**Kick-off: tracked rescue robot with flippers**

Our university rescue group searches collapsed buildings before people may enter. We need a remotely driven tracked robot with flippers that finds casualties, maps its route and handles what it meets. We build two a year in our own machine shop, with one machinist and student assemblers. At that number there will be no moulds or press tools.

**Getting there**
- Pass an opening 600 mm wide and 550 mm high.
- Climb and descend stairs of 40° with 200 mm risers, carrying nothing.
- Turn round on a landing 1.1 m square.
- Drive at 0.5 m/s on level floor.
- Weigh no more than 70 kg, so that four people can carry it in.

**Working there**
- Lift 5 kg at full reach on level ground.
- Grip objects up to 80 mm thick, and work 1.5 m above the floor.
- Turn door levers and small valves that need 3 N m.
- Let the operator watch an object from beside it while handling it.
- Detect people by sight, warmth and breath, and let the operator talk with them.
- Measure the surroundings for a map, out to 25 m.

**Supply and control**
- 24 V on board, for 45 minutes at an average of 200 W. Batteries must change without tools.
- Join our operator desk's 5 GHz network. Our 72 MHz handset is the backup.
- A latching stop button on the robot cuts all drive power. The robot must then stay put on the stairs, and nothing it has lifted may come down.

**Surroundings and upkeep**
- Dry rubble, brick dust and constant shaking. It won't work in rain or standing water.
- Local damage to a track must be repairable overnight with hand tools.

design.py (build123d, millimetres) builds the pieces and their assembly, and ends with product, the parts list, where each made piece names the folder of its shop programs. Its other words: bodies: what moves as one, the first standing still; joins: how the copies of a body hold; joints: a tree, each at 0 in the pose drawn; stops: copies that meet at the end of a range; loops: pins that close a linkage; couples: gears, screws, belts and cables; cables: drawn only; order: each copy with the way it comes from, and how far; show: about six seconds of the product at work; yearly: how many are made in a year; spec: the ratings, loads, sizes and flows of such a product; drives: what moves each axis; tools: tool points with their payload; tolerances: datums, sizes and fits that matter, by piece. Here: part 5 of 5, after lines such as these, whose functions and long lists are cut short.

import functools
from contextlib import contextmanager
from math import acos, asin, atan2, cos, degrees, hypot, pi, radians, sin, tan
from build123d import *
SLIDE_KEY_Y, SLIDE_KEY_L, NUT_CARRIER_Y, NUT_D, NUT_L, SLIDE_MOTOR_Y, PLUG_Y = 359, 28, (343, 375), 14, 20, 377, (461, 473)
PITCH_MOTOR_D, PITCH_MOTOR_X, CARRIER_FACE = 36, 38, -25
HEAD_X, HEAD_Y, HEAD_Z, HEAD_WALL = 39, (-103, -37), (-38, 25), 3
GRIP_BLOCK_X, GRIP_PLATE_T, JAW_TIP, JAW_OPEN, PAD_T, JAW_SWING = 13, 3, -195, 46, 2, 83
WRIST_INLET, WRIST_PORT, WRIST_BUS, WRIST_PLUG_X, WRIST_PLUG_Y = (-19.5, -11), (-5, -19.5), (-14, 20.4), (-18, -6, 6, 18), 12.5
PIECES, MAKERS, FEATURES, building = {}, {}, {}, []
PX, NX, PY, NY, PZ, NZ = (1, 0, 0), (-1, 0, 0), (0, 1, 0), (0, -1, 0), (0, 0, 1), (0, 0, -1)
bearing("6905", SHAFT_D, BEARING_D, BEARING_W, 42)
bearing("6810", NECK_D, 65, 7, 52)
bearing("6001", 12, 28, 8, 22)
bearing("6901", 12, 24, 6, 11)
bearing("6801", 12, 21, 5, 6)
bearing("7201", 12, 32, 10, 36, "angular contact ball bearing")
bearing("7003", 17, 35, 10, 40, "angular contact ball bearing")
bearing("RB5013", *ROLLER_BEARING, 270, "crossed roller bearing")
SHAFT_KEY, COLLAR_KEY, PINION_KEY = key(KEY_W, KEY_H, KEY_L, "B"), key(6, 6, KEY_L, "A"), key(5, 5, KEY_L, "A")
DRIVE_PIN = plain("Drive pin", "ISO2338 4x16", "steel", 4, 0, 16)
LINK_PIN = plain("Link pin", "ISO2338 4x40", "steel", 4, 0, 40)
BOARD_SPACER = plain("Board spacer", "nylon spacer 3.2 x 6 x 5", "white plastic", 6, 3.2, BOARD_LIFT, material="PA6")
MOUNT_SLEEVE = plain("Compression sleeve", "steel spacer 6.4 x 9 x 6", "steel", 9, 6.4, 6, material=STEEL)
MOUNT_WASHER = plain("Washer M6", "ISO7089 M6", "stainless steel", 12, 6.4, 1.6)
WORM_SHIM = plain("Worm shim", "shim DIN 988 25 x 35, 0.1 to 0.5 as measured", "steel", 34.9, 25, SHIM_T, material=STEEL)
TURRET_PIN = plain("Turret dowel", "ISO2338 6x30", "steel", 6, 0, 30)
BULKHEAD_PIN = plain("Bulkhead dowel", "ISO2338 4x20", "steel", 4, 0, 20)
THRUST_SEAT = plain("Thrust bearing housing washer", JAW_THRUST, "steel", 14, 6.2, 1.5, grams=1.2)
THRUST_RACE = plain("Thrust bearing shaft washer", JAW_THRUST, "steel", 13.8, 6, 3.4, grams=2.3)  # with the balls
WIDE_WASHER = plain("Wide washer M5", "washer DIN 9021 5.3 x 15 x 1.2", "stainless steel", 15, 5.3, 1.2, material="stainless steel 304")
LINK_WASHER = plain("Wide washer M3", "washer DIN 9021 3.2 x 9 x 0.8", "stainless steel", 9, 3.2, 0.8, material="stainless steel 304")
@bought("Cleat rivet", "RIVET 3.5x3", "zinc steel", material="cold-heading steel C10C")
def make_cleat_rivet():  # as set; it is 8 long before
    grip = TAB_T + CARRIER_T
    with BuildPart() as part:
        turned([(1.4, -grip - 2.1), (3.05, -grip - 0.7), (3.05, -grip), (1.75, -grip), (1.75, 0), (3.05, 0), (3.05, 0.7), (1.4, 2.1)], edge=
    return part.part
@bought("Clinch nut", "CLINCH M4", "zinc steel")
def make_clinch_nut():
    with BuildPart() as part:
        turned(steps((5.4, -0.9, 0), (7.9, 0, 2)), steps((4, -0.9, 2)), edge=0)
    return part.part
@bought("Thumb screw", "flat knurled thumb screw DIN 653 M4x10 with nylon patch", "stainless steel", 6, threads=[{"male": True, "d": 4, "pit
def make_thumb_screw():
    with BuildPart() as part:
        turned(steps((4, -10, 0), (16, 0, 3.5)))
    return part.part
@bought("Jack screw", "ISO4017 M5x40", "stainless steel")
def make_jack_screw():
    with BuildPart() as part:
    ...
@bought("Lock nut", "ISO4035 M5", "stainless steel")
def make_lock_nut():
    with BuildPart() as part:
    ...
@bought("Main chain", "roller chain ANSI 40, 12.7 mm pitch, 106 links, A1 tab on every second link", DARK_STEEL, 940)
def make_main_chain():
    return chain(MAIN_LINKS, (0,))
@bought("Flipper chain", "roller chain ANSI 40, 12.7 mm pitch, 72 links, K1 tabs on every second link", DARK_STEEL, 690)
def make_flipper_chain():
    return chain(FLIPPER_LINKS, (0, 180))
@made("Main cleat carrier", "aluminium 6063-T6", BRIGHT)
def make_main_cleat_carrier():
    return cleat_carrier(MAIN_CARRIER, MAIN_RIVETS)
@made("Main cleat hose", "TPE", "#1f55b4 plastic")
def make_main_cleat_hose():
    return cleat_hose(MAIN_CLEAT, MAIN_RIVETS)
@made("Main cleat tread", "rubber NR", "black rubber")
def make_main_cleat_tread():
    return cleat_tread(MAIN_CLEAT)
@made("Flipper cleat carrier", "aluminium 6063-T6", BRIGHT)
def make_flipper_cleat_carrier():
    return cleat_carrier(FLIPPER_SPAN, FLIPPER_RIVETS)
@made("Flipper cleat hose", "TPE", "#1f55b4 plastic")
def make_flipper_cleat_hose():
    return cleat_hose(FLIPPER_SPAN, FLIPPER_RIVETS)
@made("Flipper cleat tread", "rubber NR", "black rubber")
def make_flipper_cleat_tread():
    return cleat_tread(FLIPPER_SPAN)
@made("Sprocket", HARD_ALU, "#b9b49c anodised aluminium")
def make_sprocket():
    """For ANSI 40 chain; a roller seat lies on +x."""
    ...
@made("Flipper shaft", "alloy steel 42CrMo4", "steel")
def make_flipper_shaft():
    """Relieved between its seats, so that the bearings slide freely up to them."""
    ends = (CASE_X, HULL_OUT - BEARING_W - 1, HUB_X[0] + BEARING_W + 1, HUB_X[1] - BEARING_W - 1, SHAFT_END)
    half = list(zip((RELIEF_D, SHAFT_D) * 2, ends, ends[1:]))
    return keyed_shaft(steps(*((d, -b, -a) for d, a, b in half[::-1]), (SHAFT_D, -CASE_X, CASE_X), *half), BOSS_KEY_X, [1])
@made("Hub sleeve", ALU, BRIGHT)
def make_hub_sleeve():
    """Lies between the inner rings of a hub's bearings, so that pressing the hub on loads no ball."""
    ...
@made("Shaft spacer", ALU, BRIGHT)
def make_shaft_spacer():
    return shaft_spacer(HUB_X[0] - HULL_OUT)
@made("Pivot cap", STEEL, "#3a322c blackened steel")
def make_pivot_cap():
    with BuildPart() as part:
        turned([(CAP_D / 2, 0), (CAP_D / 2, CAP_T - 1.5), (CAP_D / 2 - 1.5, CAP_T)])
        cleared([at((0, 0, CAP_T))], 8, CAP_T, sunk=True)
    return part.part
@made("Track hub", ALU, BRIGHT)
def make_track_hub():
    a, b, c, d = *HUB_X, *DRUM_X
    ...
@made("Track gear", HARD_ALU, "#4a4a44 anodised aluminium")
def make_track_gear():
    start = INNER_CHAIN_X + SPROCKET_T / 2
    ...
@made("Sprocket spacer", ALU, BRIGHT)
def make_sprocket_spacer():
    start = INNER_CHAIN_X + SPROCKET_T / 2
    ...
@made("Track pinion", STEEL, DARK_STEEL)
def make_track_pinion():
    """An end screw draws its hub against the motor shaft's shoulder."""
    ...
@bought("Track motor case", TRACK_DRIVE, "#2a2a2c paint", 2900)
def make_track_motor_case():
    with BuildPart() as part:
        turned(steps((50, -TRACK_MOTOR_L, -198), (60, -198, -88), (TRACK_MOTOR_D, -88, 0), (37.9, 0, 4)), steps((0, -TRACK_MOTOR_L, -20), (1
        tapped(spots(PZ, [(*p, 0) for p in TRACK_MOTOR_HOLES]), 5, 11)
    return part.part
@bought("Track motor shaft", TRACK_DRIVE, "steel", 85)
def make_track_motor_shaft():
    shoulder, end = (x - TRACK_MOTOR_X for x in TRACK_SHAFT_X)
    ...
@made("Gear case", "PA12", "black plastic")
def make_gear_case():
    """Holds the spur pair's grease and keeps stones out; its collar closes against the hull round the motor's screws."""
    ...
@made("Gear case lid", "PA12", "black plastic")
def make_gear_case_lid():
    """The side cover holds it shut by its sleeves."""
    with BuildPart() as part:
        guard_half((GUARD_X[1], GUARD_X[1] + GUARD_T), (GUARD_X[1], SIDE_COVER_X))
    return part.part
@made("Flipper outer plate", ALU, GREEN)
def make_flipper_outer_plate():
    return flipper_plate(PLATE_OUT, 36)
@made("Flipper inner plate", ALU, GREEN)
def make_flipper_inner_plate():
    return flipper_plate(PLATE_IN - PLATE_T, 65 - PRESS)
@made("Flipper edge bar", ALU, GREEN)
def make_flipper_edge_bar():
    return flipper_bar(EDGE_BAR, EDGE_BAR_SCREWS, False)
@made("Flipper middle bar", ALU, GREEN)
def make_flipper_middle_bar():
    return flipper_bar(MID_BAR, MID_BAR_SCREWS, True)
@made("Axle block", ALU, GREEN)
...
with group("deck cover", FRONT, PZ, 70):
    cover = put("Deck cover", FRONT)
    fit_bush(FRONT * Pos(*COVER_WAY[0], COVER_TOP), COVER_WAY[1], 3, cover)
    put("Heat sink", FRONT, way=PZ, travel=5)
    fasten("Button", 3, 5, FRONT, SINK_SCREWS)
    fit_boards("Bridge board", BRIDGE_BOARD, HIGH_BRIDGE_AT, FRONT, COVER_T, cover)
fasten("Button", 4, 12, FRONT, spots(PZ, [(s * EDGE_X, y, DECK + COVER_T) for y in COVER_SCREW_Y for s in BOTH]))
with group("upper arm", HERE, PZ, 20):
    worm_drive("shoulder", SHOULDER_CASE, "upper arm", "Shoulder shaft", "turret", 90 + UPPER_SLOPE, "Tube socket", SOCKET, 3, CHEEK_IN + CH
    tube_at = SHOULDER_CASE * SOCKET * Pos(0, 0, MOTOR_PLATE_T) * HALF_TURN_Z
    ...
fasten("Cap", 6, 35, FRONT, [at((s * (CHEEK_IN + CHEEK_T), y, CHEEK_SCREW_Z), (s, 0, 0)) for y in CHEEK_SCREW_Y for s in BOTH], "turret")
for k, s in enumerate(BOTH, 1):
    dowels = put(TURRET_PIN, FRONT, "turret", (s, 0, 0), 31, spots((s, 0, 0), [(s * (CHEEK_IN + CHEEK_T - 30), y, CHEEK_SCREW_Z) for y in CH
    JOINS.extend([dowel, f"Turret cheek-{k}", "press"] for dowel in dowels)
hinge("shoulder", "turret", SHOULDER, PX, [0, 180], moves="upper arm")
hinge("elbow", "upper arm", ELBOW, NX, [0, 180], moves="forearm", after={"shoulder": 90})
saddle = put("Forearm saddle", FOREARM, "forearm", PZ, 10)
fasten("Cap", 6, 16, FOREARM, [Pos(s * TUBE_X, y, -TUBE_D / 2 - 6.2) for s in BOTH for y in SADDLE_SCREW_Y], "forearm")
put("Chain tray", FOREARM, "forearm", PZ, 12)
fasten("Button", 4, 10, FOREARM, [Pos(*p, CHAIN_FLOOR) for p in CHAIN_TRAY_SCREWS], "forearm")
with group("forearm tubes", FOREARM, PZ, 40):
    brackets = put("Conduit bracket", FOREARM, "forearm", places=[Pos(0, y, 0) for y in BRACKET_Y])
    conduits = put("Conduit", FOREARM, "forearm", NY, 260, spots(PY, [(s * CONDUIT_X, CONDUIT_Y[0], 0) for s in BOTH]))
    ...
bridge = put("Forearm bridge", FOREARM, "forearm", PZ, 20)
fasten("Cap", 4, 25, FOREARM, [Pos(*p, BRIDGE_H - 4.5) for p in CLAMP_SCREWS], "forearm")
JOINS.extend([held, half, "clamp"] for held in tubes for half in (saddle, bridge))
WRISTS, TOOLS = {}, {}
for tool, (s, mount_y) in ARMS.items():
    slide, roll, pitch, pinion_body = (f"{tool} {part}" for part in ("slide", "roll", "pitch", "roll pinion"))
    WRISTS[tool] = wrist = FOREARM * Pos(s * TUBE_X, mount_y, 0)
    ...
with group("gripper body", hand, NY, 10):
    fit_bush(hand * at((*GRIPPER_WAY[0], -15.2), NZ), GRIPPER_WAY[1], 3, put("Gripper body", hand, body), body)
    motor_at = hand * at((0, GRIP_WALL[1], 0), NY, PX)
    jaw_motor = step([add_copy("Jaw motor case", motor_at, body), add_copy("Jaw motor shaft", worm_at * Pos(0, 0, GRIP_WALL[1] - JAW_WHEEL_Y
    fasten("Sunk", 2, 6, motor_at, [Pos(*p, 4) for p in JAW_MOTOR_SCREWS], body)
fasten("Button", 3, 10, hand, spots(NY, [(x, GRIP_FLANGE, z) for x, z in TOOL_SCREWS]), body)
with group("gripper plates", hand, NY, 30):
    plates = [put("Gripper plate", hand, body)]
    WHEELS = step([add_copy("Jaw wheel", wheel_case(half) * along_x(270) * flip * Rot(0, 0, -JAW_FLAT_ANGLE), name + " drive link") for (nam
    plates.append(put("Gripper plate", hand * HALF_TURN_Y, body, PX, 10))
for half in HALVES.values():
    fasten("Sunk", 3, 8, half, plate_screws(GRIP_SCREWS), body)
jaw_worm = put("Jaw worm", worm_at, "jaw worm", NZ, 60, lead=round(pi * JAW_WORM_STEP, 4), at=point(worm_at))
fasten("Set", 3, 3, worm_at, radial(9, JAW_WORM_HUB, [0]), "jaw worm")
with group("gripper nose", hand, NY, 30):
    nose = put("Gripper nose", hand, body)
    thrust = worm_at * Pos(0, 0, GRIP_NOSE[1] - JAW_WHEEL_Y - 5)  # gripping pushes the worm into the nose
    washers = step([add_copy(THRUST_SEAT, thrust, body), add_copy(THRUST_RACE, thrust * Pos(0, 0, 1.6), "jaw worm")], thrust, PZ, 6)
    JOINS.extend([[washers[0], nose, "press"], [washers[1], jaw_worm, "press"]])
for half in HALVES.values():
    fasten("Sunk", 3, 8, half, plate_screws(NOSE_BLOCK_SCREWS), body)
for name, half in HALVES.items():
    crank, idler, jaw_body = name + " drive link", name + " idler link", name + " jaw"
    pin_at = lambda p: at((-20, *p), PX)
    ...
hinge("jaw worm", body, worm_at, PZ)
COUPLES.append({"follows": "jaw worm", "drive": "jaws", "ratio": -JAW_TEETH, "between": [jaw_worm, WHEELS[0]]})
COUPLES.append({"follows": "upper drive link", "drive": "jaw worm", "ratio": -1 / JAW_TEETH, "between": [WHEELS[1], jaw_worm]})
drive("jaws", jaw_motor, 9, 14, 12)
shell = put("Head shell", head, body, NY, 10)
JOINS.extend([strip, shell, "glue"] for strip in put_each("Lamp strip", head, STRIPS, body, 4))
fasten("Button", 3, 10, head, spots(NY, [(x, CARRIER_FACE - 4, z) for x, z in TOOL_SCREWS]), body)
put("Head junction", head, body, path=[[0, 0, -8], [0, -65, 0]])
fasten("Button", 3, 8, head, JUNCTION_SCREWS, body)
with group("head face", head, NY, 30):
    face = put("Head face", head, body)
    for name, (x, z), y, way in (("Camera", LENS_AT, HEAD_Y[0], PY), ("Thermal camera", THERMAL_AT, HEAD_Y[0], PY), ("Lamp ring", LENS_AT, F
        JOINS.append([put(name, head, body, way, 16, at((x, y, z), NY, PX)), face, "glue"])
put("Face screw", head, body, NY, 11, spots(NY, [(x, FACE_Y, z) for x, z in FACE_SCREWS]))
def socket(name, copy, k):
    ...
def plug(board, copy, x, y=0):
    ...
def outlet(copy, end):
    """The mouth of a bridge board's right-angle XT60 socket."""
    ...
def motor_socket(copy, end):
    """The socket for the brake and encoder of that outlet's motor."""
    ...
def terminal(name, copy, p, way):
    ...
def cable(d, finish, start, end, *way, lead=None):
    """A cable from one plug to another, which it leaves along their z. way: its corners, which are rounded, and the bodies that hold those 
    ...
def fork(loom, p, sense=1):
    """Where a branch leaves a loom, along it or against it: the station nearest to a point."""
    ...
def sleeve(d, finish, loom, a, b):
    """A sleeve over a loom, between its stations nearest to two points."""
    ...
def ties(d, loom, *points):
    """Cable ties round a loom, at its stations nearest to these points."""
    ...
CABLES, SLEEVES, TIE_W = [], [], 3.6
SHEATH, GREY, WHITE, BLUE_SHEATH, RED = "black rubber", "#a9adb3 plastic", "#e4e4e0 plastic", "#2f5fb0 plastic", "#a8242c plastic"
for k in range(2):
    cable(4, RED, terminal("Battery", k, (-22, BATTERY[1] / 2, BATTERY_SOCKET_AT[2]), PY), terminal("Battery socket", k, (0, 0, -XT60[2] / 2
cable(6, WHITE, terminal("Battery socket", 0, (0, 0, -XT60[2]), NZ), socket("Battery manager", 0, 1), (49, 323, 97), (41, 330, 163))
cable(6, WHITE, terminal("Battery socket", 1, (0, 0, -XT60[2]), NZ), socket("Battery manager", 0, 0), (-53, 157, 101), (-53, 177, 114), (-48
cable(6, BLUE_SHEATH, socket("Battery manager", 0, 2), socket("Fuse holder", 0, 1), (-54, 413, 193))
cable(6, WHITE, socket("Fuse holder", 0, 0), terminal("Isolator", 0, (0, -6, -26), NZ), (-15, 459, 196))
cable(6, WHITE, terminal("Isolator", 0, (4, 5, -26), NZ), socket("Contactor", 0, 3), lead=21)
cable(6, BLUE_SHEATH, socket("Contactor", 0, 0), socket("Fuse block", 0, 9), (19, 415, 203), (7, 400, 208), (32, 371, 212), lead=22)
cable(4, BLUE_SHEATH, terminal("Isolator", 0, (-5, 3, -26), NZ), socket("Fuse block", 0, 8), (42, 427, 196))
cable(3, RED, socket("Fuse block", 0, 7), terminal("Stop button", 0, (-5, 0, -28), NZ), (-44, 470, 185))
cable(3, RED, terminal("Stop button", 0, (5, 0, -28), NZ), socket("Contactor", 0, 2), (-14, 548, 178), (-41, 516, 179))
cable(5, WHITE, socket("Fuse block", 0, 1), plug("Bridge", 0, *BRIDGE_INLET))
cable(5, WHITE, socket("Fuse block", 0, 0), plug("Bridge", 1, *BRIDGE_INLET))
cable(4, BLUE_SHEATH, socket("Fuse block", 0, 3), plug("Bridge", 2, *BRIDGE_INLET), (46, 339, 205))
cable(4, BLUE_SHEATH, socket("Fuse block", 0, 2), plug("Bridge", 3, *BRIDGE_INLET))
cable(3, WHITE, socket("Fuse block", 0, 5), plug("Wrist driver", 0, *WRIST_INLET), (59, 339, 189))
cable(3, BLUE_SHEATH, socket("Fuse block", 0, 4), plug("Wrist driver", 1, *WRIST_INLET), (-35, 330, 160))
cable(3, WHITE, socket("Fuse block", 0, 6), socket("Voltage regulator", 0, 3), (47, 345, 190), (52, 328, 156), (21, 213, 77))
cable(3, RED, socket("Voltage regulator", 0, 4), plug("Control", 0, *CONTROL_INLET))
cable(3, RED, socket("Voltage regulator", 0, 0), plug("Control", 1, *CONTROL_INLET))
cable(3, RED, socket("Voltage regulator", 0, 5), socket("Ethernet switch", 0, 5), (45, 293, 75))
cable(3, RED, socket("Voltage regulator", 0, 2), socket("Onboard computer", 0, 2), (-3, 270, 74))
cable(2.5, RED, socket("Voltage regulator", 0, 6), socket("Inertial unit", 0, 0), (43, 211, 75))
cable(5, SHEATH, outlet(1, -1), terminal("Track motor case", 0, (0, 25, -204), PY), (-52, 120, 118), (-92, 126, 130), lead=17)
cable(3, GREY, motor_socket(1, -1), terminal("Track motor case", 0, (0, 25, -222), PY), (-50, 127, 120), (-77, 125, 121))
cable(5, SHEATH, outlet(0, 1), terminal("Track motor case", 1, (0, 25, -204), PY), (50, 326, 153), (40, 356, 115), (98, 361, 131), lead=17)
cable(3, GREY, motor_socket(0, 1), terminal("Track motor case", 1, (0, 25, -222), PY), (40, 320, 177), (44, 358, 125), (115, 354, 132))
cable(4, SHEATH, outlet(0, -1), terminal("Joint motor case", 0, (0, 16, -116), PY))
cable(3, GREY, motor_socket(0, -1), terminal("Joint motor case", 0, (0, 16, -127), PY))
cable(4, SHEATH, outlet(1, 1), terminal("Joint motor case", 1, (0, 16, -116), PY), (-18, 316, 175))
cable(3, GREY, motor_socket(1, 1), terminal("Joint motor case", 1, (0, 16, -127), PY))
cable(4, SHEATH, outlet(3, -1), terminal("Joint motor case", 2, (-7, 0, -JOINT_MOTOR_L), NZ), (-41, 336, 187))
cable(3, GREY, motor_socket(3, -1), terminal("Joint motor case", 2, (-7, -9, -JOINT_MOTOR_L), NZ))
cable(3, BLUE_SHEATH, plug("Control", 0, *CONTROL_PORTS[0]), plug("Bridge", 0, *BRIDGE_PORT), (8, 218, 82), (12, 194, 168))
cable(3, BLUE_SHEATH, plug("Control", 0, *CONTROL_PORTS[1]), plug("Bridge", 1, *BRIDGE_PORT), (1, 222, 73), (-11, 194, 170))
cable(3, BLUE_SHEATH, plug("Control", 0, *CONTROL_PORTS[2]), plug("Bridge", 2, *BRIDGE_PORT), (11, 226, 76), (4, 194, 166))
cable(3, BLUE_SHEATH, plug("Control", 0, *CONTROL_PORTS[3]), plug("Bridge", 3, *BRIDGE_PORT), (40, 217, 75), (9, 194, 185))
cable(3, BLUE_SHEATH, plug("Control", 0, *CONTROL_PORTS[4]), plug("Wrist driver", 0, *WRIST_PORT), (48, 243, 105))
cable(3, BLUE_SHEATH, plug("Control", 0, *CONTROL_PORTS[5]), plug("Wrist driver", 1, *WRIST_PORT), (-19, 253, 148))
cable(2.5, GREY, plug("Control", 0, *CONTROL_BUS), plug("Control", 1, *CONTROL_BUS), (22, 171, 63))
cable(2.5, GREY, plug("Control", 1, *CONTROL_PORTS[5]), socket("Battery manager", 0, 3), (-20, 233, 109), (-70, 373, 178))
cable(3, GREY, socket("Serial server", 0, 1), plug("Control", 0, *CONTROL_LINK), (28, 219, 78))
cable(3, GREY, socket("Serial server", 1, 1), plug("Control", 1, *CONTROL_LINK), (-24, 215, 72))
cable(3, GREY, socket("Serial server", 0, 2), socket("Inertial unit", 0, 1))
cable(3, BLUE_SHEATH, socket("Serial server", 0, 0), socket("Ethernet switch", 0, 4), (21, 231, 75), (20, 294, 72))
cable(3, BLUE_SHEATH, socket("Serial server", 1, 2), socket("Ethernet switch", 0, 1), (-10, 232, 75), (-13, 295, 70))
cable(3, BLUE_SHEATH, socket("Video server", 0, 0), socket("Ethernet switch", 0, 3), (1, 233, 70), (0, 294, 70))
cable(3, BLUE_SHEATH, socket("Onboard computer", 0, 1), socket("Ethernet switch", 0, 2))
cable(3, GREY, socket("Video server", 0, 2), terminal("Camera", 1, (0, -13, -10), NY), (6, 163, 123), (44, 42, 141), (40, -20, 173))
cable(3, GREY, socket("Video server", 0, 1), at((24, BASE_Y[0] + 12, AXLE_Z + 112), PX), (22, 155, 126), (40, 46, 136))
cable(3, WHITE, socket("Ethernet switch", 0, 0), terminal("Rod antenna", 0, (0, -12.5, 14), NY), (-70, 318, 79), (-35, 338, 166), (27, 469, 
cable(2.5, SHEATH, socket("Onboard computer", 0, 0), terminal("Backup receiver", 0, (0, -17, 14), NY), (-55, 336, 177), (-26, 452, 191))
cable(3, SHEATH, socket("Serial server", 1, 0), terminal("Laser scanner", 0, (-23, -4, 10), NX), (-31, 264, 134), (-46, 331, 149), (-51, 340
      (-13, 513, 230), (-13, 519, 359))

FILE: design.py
cable(2.5, SHEATH, socket("Voltage regulator", 0, 1), terminal("Laser scanner", 0, (-23, 4, 10), NX), (-66, 216, 79), (-58, 320, 142), (-39, 368, 194), (-22, 454, 202),
      (-17, 518, 235), (-13, 524, 356))
cable(2.5, SHEATH, socket("Video server", 0, 4), terminal("Camera", 0, (0, 13, -8), PY), (-48, 239, 113), (-42, 310, 131), (-33, 334, 175), (11, 505, 221), (14, 524, 344))

# Arm. The shoulder and elbow motors share a loom, which ends between their tails; each slide has two, and both run in its energy chain
arm_loom = cable(7, GREY, outlet(2, 1), terminal("Upper arm tube", 0, (16, 0, UPPER_TUBE_L / 2), PX), (37, 176, 172), (29, 148, 129), (52, 10, 139), (38, 15, 204),
                 (98, 13, 201), (100, 13, 275), "turret", (72, 16, 336), "upper arm", (70, 69, 335), (52, 235, 296))
head_loom = cable(6, SHEATH, plug("Wrist driver", 0, WRIST_PLUG_X[2], WRIST_PLUG_Y), terminal("Head junction", 0, (11, HEAD_CABLE_AT[1], HEAD_Z[1] - HEAD_WALL), PZ),
                  (32, 325, 208), (37, 230, 190), (46, 124, 187), (52, 122, 249), (104, 130, 258), (160, 96, 260), (180, 52, 250), (140, 34, 246), "turret", (81, 33, 261),
                  (55, 61, 269), "upper arm", (46, 132, 296), (39, 184, 301), (39, 301, 314), (61, 351, 301), (72, 394, 280), (80, 505, 276), "forearm", (84, 505, 352),
                  (84, 440, 368), (84, 60, 368), (73, 53, 357), (61, 55, 348), (32, 102, 344), (14, 104, 369), (14, 160, 367), (14, 331, 367), (14, 331, 405), "head slide",
                  (14, -10, 405), (14, -61, 430), (17, -130, 490), "head pitch", (25, -160, 484), (53, -145, 430))
video_loom = cable(5, GREY, socket("Video server", 0, 3), terminal("Head junction", 0, (5, HEAD_CABLE_AT[1], HEAD_Z[1] - HEAD_WALL), PZ), (-20, 210, 117), (26, 183, 138),
                   (30, 171, 182), (43, 134, 196), (51, 124, 255), (104, 126, 272), (156, 92, 268), (176, 56, 258), (150, 38, 254), "turret", (90, 33, 273), (63, 49, 289),
                   "upper arm", (52, 129, 301), (42, 184, 306), (42, 300, 319), (60, 366, 308), (70, 400, 295), (72, 477, 297), "forearm", (72, 476, 344), (71, 409, 335),
                   (59, 344, 338), (16, 298, 350), (12, 201, 347), (20, 111, 336), (8, 113, 368), (8, 331, 367), (8, 331, 405), "head slide", (8, -10, 405), (8, -61, 430),
                   (10, -130, 488), "head pitch", (18, -160, 480), (47, -145, 425))
slide_loom = cable(6, SHEATH, plug("Wrist driver", 1, WRIST_PLUG_X[1], WRIST_PLUG_Y), terminal("Roll motor case", 1, (4.6, -11.1, -56), (4.6, -11.1, 0)), (-44, 332, 193),
                   (-29, 285, 186), (23, 204, 189), (32, 125, 192), (43, 119, 256), (100, 116, 254), (152, 92, 250), (168, 56, 242), (135, 43, 238), "turret",
                   (89, 44, 252), (56, 64, 280), "upper arm", (42, 118, 325), (3, 164, 334), (-36, 206, 317), (-38, 251, 310), (-40, 301, 314), (-62, 350, 300),
                   (-72, 394, 280), (-80, 505, 276), "forearm", (-84, 505, 352), (-84, 440, 368), (-85, 85, 369), (-61, 93, 341), (-21, 110, 338), (-13, 113, 369),
                   (-14, 160, 367), (-14, 331, 367), (-14, 331, 405), "gripper slide", (-14, -10, 405), (-42, 2, 422), (-62, 39, 420))
jaw_loom = cable(5, SHEATH, plug("Wrist driver", 1, WRIST_PLUG_X[3], WRIST_PLUG_Y), terminal("Jaw motor case", 0, (0, -11, -34), NY), (-35, 333, 148), (-36, 336, 170),
                 (-9, 327, 180), (11, 205, 211), (45, 116, 216), (50, 115, 241), (100, 113, 246), (144, 88, 243), (160, 60, 236), (134, 52, 232), "turret", (84, 56, 246),
                 (53, 78, 284), "upper arm", (46, 128, 315), (26, 158, 334), (-18, 190, 336), (-40, 231, 321), (-46, 257, 309), (-45, 308, 319), (-52, 344, 323),
                 (-71, 399, 297), (-72, 480, 296), "forearm", (-72, 476, 345), (-74, 411, 334), (-59, 345, 338), (-17, 300, 348), (-7, 201, 338), (-4, 112, 337),
                 (-7, 113, 368), (-8, 160, 367), (-8, 331, 367), (-8, 331, 405), "gripper slide", (-8, -10, 405), (-18, -62, 460), (-26, -100, 478), "gripper pitch",
                 (-37, -112, 440))

# Branches of the looms
cable(4, GREY, outlet(2, -1), fork(arm_loom, (35, 180, 180), -1), (2, 330, 183))
cable(3, GREY, motor_socket(2, 1), fork(arm_loom, (35, 180, 180), -1), (22, 214, 195))
cable(3, GREY, motor_socket(2, -1), fork(arm_loom, (35, 180, 180), -1), (44, 275, 199))
cable(2.5, SHEATH, plug("Wrist driver", 0, WRIST_PLUG_X[1], WRIST_PLUG_Y), fork(head_loom, (35, 327, 152), -1))
cable(2.5, SHEATH, plug("Wrist driver", 0, WRIST_PLUG_X[0], WRIST_PLUG_Y), fork(head_loom, (35, 327, 152), -1))
cable(2.5, SHEATH, plug("Wrist driver", 0, *WRIST_BUS), fork(head_loom, (35, 327, 152), -1))
cable(2.5, SHEATH, plug("Wrist driver", 1, WRIST_PLUG_X[0], WRIST_PLUG_Y), fork(slide_loom, (-40, 330, 149), -1))
cable(2.5, SHEATH, plug("Wrist driver", 1, *WRIST_BUS), fork(slide_loom, (-40, 330, 149), -1))
cable(2.5, SHEATH, plug("Wrist driver", 1, WRIST_PLUG_X[2], WRIST_PLUG_Y), fork(jaw_loom, (-35, 334, 154), -1))
cable(3, SHEATH, terminal("Slide motor case", 0, (0, 0, PLUG_Y[0]), PZ), fork(head_loom, (84, 434, 368), -1), "forearm", (51, 481, 369), (61, 480, 369), (81, 466, 369))
cable(3, SHEATH, terminal("Slide motor case", 1, (0, 0, PLUG_Y[0]), PZ), fork(slide_loom, (-84, 434, 368), -1), "forearm", (-50, 481, 368), (-62, 482, 368),
      (-79, 463, 368))
cable(3, WHITE, fork(head_loom, (14, 1, 405)), terminal("Roll motor case", 0, (4.6, 11.1, -56), (4.6, 11.1, 0)), "head slide")
cable(2.5, SHEATH, terminal("Pitch motor case", 1, (-14, 0, PITCH_WAY_X - PITCH_MOTOR_X), NX), fork(jaw_loom, (-41, -91, 413)), "gripper pitch", (-21, -82, 377))
cable(3, SHEATH, terminal("Pitch motor case", 0, (-14, 0, PITCH_WAY_X - PITCH_MOTOR_X), NX), terminal("Head junction", 0, (0, -60, JUNCTION_UNDER + 6), NX), "head pitch")
cable(2.5, SHEATH, terminal("Camera", 2, (0, 0, -16), NZ), terminal("Head junction", 0, (14, -62, JUNCTION_UNDER), NZ), "head pitch")
cable(2, SHEATH, terminal("Thermal camera", 0, (0, 0, -22), NZ), terminal("Head junction", 0, (4, -50, JUNCTION_UNDER), NZ), "head pitch")
cable(2, SHEATH, terminal("Gas sensor", 0, (0, 0, -14), NZ), terminal("Head junction", 0, (4, -70, JUNCTION_UNDER), NZ), "head pitch")
cable(1.5, RED, terminal("Lamp ring", 0, (0, 16, 0), NZ), terminal("Head junction", 0, (24, -60, JUNCTION_UNDER), NZ), "head pitch")
cable(1.5, RED, terminal("Lamp strip", 0, (STRIP_L / 2, 0, 0.8), PX), terminal("Head junction", 0, (HEAD_CABLE_AT[0], HEAD_CABLE_AT[1] - 5, HEAD_Z[1] - HEAD_WALL), PZ),
      "head pitch", (65, -151, 401))
cable(1.5, RED, terminal("Lamp strip", 0, (-STRIP_L / 2 + 9, -4.5, 0.8), NY), terminal("Lamp strip", 1, (-STRIP_L / 2 + 9, 4.5, 0.8), PY), "head pitch")
cable(1.5, RED, terminal("Lamp strip", 1, (STRIP_L / 2, 0, 0.8), (1, 0, 0.05)), terminal("Lamp strip", 2, (-STRIP_L / 2 + 5, 4.5, 0.8), PY), "head pitch", (98, -190, 396))

# Sleeves over the elbow's loops and at the head, and cable ties
sleeve(14, SHEATH, head_loom, (62, 356, 298), (84, 434, 368))
sleeve(14, SHEATH, slide_loom, (-62, 356, 298), (-84, 434, 368))
sleeve(11, GREY, head_loom, (84, 434, 368), (75, 55, 359))
sleeve(8, GREY, head_loom, (14, -20, 410), (53, -145, 417))
sleeve(7, GREY, video_loom, (8, -18, 409), (47, -145, 414))
ties(9, head_loom, (14, -66, 434))
ties(12, head_loom, (84, 71, 368))
ties(6.5, video_loom, (115, 119, 271), (165, 75, 263), (141, 37, 257))
ties(8.5, arm_loom, (100, 13, 262))

def copies(name):
    shape = MAKERS[name]()
    return [place * shape for place in PLACES[name]]


if __name__ == "__main__":
    assembly = Compound(children=[
        *copies("Main cleat carrier"),  # Main cleat carrier
        *copies("Main cleat hose"),  # Main cleat hose
        *copies("Main cleat tread"),  # Main cleat tread
        *copies("Flipper cleat carrier"),  # Flipper cleat carrier
        *copies("Flipper cleat hose"),  # Flipper cleat hose
        *copies("Flipper cleat tread"),  # Flipper cleat tread
        *copies("Sprocket"),  # Sprocket
        *copies("Flipper shaft"),  # Flipper shaft
        *copies("Hub sleeve"),  # Hub sleeve
        *copies("Shaft spacer"),  # Shaft spacer
        *copies("Pivot cap"),  # Pivot cap
        *copies("Track hub"),  # Track hub
        *copies("Track gear"),  # Track gear
        *copies("Sprocket spacer"),  # Sprocket spacer
        *copies("Track pinion"),  # Track pinion
        *copies("Gear case"),  # Gear case
        *copies("Gear case lid"),  # Gear case lid
        *copies("Flipper outer plate"),  # Flipper outer plate
        *copies("Flipper inner plate"),  # Flipper inner plate
        *copies("Flipper edge bar"),  # Flipper edge bar
        *copies("Flipper middle bar"),  # Flipper middle bar
        *copies("Axle block"),  # Axle block
        *copies("Axle sleeve"),  # Axle sleeve
        *copies("Idler axle"),  # Idler axle
        *copies("Idler hub"),  # Idler hub
        *copies("Sprocket collar"),  # Sprocket collar
        *copies("Flipper boss"),  # Flipper boss
        *copies("Worm case"),  # Worm case
        *copies("Worm case lid"),  # Worm case lid
        *copies("Worm"),  # Worm
        *copies("Hull side"),  # Hull side
        *copies("Bulkhead"),  # Bulkhead
        *copies("Nose"),  # Nose
        *copies("Floor"),  # Floor
        *copies("Deck"),  # Deck
        *copies("Side cover"),  # Side cover
        *copies("Battery hatch"),  # Battery hatch
        *copies("Cover spacer"),  # Cover spacer
        *copies("Tray post"),  # Tray post
        *copies("Chain guide"),  # Chain guide
        *copies("Rail strip"),  # Rail strip
        *copies("Tension rail"),  # Tension rail
        *copies("Rail post"),  # Rail post
        *copies("Tension pin"),  # Tension pin
        *copies("Battery holder"),  # Battery holder
        *copies("Electronics tray"),  # Electronics tray
        *copies("Deck cover"),  # Deck cover
        *copies("Heat sink"),  # Heat sink
        *copies("Bridge board"),  # Bridge board
        *copies("Control board"),  # Control board
        *copies("Wrist driver board"),  # Wrist driver board
        *copies("Mast cheek"),  # Mast cheek
        *copies("Mast shelf"),  # Mast shelf
        *copies("Switch panel"),  # Switch panel
        *copies("Mast"),  # Mast
        *copies("Sensor mount"),  # Sensor mount
        *copies("Arm base"),  # Arm base
        *copies("Base front"),  # Base front
        *copies("Waist motor plate"),  # Waist motor plate
        *copies("Waist clamp ring"),  # Waist clamp ring
        *copies("Waist bearing ring"),  # Waist bearing ring
        *copies("Waist spindle"),  # Waist spindle
        *copies("Turret cheek"),  # Turret cheek
        *copies("Shoulder shaft"),  # Shoulder shaft
        *copies("Elbow shaft"),  # Elbow shaft
        *copies("Elbow spacer"),  # Elbow spacer
        *copies("Tube socket"),  # Tube socket
        *copies("Upper arm tube"),  # Upper arm tube
        *copies("Elbow cheek"),  # Elbow cheek
        *copies("Forearm saddle"),  # Forearm saddle
        *copies("Forearm bridge"),  # Forearm bridge
        *copies("Conduit bracket"),  # Conduit bracket
        *copies("Conduit"),  # Conduit
        *copies("Chain tray"),  # Chain tray
        *copies("Forearm tube"),  # Forearm tube
        *copies("Head slide tube"),  # Head slide tube
        *copies("Gripper slide tube"),  # Gripper slide tube
        *copies("Slide key"),  # Slide key
        *copies("Nut carrier"),  # Nut carrier
        *copies("Slide motor plug"),  # Slide motor plug
        *copies("Head wrist mount"),  # Head wrist mount
        *copies("Gripper wrist mount"),  # Gripper wrist mount
        *copies("Head roll gear"),  # Head roll gear
        *copies("Head roll pinion"),  # Head roll pinion
        *copies("Gripper roll gear"),  # Gripper roll gear
        *copies("Gripper roll pinion"),  # Gripper roll pinion
        *copies("Wrist yoke"),  # Wrist yoke
        *copies("Pitch bush"),  # Pitch bush
        *copies("Pitch carrier"),  # Pitch carrier
        *copies("Head shell"),  # Head shell
        *copies("Head face"),  # Head face
        *copies("Gripper body"),  # Gripper body
        *copies("Gripper nose"),  # Gripper nose
        *copies("Gripper plate"),  # Gripper plate
        *copies("Jaw worm"),  # Jaw worm
        *copies("Jaw wheel"),  # Jaw wheel
        *copies("Drive link"),  # Drive link
        *copies("Idler link"),  # Idler link
        *copies("Jaw"),  # Jaw
        *copies("Jaw pad"),  # Jaw pad
        *copies("Bearing 6905 inner ring"),  # Bearing 6905 inner ring
        *copies("Bearing 6905 outer ring"),  # Bearing 6905 outer ring
        *copies("Bearing 6810 inner ring"),  # Bearing 6810 inner ring
        *copies("Bearing 6810 outer ring"),  # Bearing 6810 outer ring
        *copies("Bearing 6001 inner ring"),  # Bearing 6001 inner ring
        *copies("Bearing 6001 outer ring"),  # Bearing 6001 outer ring
        *copies("Bearing 6901 inner ring"),  # Bearing 6901 inner ring
        *copies("Bearing 6901 outer ring"),  # Bearing 6901 outer ring
        *copies("Bearing 6801 inner ring"),  # Bearing 6801 inner ring
        *copies("Bearing 6801 outer ring"),  # Bearing 6801 outer ring
        *copies("Bearing 7201 inner ring"),  # Bearing 7201 inner ring
        *copies("Bearing 7201 outer ring"),  # Bearing 7201 outer ring
        *copies("Bearing 7003 inner ring"),  # Bearing 7003 inner ring
        *copies("Bearing 7003 outer ring"),  # Bearing 7003 outer ring
        *copies("Bearing RB5013 inner ring"),  # Bearing RB5013 inner ring
        *copies("Bearing RB5013 outer ring"),  # Bearing RB5013 outer ring
        *copies("Key 8x7x20"),  # Key 8x7x20
        *copies("Key 6x6x20"),  # Key 6x6x20
        *copies("Key 5x5x20"),  # Key 5x5x20
        *copies("Drive pin"),  # Drive pin
        *copies("Link pin"),  # Link pin
        *copies("Board spacer"),  # Board spacer
        *copies("Compression sleeve"),  # Compression sleeve
        *copies("Washer M6"),  # Washer M6
        *copies("Worm shim"),  # Worm shim
        *copies("Turret dowel"),  # Turret dowel
        *copies("Bulkhead dowel"),  # Bulkhead dowel
        *copies("Thrust bearing housing washer"),  # Thrust bearing housing washer
        *copies("Thrust bearing shaft washer"),  # Thrust bearing shaft washer
        *copies("Wide washer M5"),  # Wide washer M5
        *copies("Wide washer M3"),  # Wide washer M3
        *copies("Cleat rivet"),  # Cleat rivet
        *copies("Clinch nut"),  # Clinch nut
        *copies("Thumb screw"),  # Thumb screw
        *copies("Jack screw"),  # Jack screw
        *copies("Lock nut"),  # Lock nut
        *copies("Main chain"),  # Main chain
        *copies("Flipper chain"),  # Flipper chain
        *copies("Track motor case"),  # Track motor case
        *copies("Track motor shaft"),  # Track motor shaft
        *copies("Worm wheel"),  # Worm wheel
        *copies("Joint motor case"),  # Joint motor case
        *copies("Joint motor shaft"),  # Joint motor shaft
        *copies("Shoulder motor case"),  # Shoulder motor case
        *copies("Shoulder motor shaft"),  # Shoulder motor shaft
        *copies("Battery pad"),  # Battery pad
        *copies("Battery socket"),  # Battery socket
        *copies("Battery"),  # Battery
        *copies("Thermal pad"),  # Thermal pad
        *copies("Ethernet switch"),  # Ethernet switch
        *copies("Onboard computer"),  # Onboard computer
        *copies("Serial server"),  # Serial server
        *copies("Video server"),  # Video server
        *copies("Inertial unit"),  # Inertial unit
        *copies("Voltage regulator"),  # Voltage regulator
        *copies("Contactor"),  # Contactor
        *copies("Fuse block"),  # Fuse block
        *copies("Fuse holder"),  # Fuse holder
        *copies("Battery manager"),  # Battery manager
        *copies("Stop button"),  # Stop button
        *copies("Isolator"),  # Isolator
        *copies("Panel nut"),  # Panel nut
        *copies("Laser scanner"),  # Laser scanner
        *copies("Camera"),  # Camera
        *copies("Rod antenna"),  # Rod antenna
        *copies("Backup receiver"),  # Backup receiver
        *copies("Speaker"),  # Speaker
        *copies("Waist wheel"),  # Waist wheel
        *copies("Cable clip"),  # Cable clip
        *copies("Energy chain fixed run"),  # Energy chain fixed run
        *copies("Head energy chain moving run"),  # Head energy chain moving run
        *copies("Gripper energy chain moving run"),  # Gripper energy chain moving run
        *copies("Slide bush"),  # Slide bush
        *copies("Slide guide"),  # Slide guide
        *copies("Slide motor case"),  # Slide motor case
        *copies("Lead screw"),  # Lead screw
        *copies("Lead screw nut"),  # Lead screw nut
        *copies("Roll motor case"),  # Roll motor case
        *copies("Roll motor shaft"),  # Roll motor shaft
        *copies("Pitch motor case"),  # Pitch motor case
        *copies("Pitch motor shaft"),  # Pitch motor shaft
        *copies("Head junction"),  # Head junction
        *copies("Face screw"),  # Face screw
        *copies("Lamp ring"),  # Lamp ring
        *copies("Lamp strip"),  # Lamp strip
        *copies("Thermal camera"),  # Thermal camera
        *copies("Gas sensor"),  # Gas sensor
        *copies("Jaw motor case"),  # Jaw motor case
        *copies("Jaw motor shaft"),  # Jaw motor shaft
        *copies("Cable bush 14x12"),  # Cable bush 14x12
        *copies("Cable bush 10x5"),  # Cable bush 10x5
        *copies("Cable bush 18x8"),  # Cable bush 18x8
        *copies("Cable bush 28x4"),  # Cable bush 28x4
        *copies("Cable bush 10x2"),  # Cable bush 10x2
        *copies("Cable bush 12x6"),  # Cable bush 12x6
        *copies("Cable bush 26x3"),  # Cable bush 26x3
        *copies("Cable bush 12x5"),  # Cable bush 12x5
        *copies("Cable bush 17x5"),  # Cable bush 17x5
        *copies("Cable bush 6x6"),  # Cable bush 6x6
        *copies("Cable bush 7x3"),  # Cable bush 7x3
        *copies("Button screw M3x10, thread lock"),  # Button screw M3x10, thread lock
        *copies("Button screw M3x12, thread lock"),  # Button screw M3x12, thread lock
        *copies("Button screw M3x5, thread lock"),  # Button screw M3x5, thread lock
        *copies("Button screw M3x6, thread lock"),  # Button screw M3x6, thread lock
        *copies("Button screw M3x8, thread lock"),  # Button screw M3x8, thread lock
        *copies("Button screw M4x10"),  # Button screw M4x10
        *copies("Button screw M4x10, thread lock"),  # Button screw M4x10, thread lock
        *copies("Button screw M4x12"),  # Button screw M4x12
        *copies("Button screw M4x12, thread lock"),  # Button screw M4x12, thread lock
        *copies("Button screw M4x6, thread lock"),  # Button screw M4x6, thread lock
        *copies("Button screw M4x8, thread lock"),  # Button screw M4x8, thread lock
        *copies("Button screw M5x10, thread lock"),  # Button screw M5x10, thread lock
        *copies("Button screw M5x12, thread lock"),  # Button screw M5x12, thread lock
        *copies("Button screw M5x16, thread lock"),  # Button screw M5x16, thread lock
        *copies("Button screw M5x40, thread lock"),  # Button screw M5x40, thread lock
        *copies("Cap screw M3x20, thread lock"),  # Cap screw M3x20, thread lock
        *copies("Cap screw M4x16, thread lock"),  # Cap screw M4x16, thread lock
        *copies("Cap screw M4x25, thread lock"),  # Cap screw M4x25, thread lock
        *copies("Cap screw M5x12, thread lock"),  # Cap screw M5x12, thread lock
        *copies("Cap screw M5x16, thread lock"),  # Cap screw M5x16, thread lock
        *copies("Cap screw M5x20, thread lock"),  # Cap screw M5x20, thread lock
        *copies("Cap screw M6x16, thread lock"),  # Cap screw M6x16, thread lock
        *copies("Cap screw M6x35, thread lock"),  # Cap screw M6x35, thread lock
        *copies("Set screw M3x3, thread lock"),  # Set screw M3x3, thread lock
        *copies("Set screw M5x10, thread lock"),  # Set screw M5x10, thread lock
        *copies("Sunk screw M2x6, thread lock"),  # Sunk screw M2x6, thread lock
        *copies("Sunk screw M3x10, thread lock"),  # Sunk screw M3x10, thread lock
        *copies("Sunk screw M3x12, thread lock"),  # Sunk screw M3x12, thread lock
        *copies("Sunk screw M3x14, thread lock"),  # Sunk screw M3x14, thread lock
        *copies("Sunk screw M3x16, thread lock"),  # Sunk screw M3x16, thread lock
        *copies("Sunk screw M3x8, thread lock"),  # Sunk screw M3x8, thread lock
        *copies("Sunk screw M4x10, thread lock"),  # Sunk screw M4x10, thread lock
        *copies("Sunk screw M4x12, thread lock"),  # Sunk screw M4x12, thread lock
        *copies("Sunk screw M4x14, thread lock"),  # Sunk screw M4x14, thread lock
        *copies("Sunk screw M4x20"),  # Sunk screw M4x20
        *copies("Sunk screw M4x25"),  # Sunk screw M4x25
        *copies("Sunk screw M5x12, thread lock"),  # Sunk screw M5x12, thread lock
        *copies("Sunk screw M5x16, thread lock"),  # Sunk screw M5x16, thread lock
        *copies("Sunk screw M5x20, thread lock"),  # Sunk screw M5x20, thread lock
        *copies("Sunk screw M6x16, thread lock"),  # Sunk screw M6x16, thread lock
        *copies("Sunk screw M8x20, thread lock"),  # Sunk screw M8x20, thread lock
    ])

for name, record in FEATURES.items():
    inside = [h for h in record["holes"] if h["kind"] == "tap"]
    if inside and "bought" in PIECES[name]:
        PIECES[name]["threads"] = [{"male": False, "d": h["d"], "pitch": h["pitch"], "from": h["at"], "to": tuple(Vector(h["at"]) + Vector(h["along"]) * h["depth"])} for h in inside]

product = {
    "name": "Tracked rescue robot with flippers",
    "yearly": 2,
    "pieces": {name: PIECES[name] for name in PLACES},
    "bodies": BODIES,
    "joins": JOINS,
    "joints": JOINTS,
    "stops": STOPS,
    "loops": LOOPS,
    "couples": COUPLES,
    "drives": DRIVES,
    "tools": [{"on": "Jaw pad-1", "at": point(TOOLS["gripper"], (0, sum(PAD_Y) / 2, JAW_OPEN)), "payload_kg": 5}],
    # Rails: two 6S packs give 24 V (22.2 V nominal, 9 Ah) through their XT60 sockets, the battery manager, the 80 A fuse and the isolator to the fuse block's two buses.
    # The bus behind the contactor feeds the drives: bridge boards 1 to 4 (fuses of 40, 40, 20 and 15 A) and both wrist driver boards (5 A each). The other feeds the
    # regulator (5 A) and the stop circuit (2 A), in which the stop button breaks the contactor's coil. Fuses, isolator and contactor break the plus. There are no fans.
    # The regulator gives 12 V 8 A to both control boards (each makes 5 V 1 A), the computer, the inertial unit, the laser scanner and the Ethernet switch, which passes
    # it on in its network cables to the serial servers, the video server and the access point.
    # Bridge board 1: right track, front flippers. 2: left track, rear flippers. 3: shoulder and elbow, through the arm loom. 4: waist, and a spare bridge.
    # Each bridge chops its current at 10 A, or at 37 A for a track, and switches its motor's brake, which falls in when the bridge is disabled or the contactor opens.
    # Wrist driver board 1: the head's slide, roll and pitch, through the head loom. 2: the gripper's slide and roll through the slide loom, its pitch and the jaws
    # through the jaw loom. They chop at 2.9, 2.1, 1.8 and 0.85 A. Without power a relay shorts the roll and pitch motors, so that a tool sinks slowly.
    # Control board 1 commands the six driver boards through its six ports. All 14 encoders hang on one RS-485 bus, which runs in those port cables, on through
    # each motor's grey cable or its loom, and by the link to control board 2. That polls them and the gas sensor (head loom), and reads the battery manager.
    # Serial server 1: control board 1 and inertial unit. 2: control board 2 and laser scanner. Computer: backup receiver. Switch: access point.
    # Video server: front and rear cameras, speaker, and through the video loom and the head's junction its camera, thermal camera, microphone and lamps.
    # A loom is drawn with one plug at each end and with branches to the others
    "cables": CABLES + SLEEVES,
    "tolerances": {"together": [["Turret cheek", "Waist spindle"], ["Hull side", "Bulkhead"]]},  # their dowel holes are finished with the two screwed together; the programs ream them apart
    "order": ORDER[0],
    "show": [
        {"move": {"front flippers": 40, "rear flippers": 52, "left track": 240, "right track": 240}, "seconds": 1.2},
        {"move": {"shoulder": 100, "elbow": 90}, "seconds": 1.6},
        {"move": {"waist": 35, "head slide": 180, "head pitch": -30, "head roll": 25}, "seconds": 1.2},
        {"move": {"waist": -20, "head slide": 0, "head roll": 0, "head pitch": 0}, "seconds": 1},
        {"move": {"gripper slide": 240, "gripper pitch": -25}, "seconds": 1},
        {"move": {"jaws": 70, "gripper roll": 90}, "seconds": 1},
    ],
    "spec": {"grams": 70000, "volts": 24, "watts": 200, "run_hours": 0.75},
}
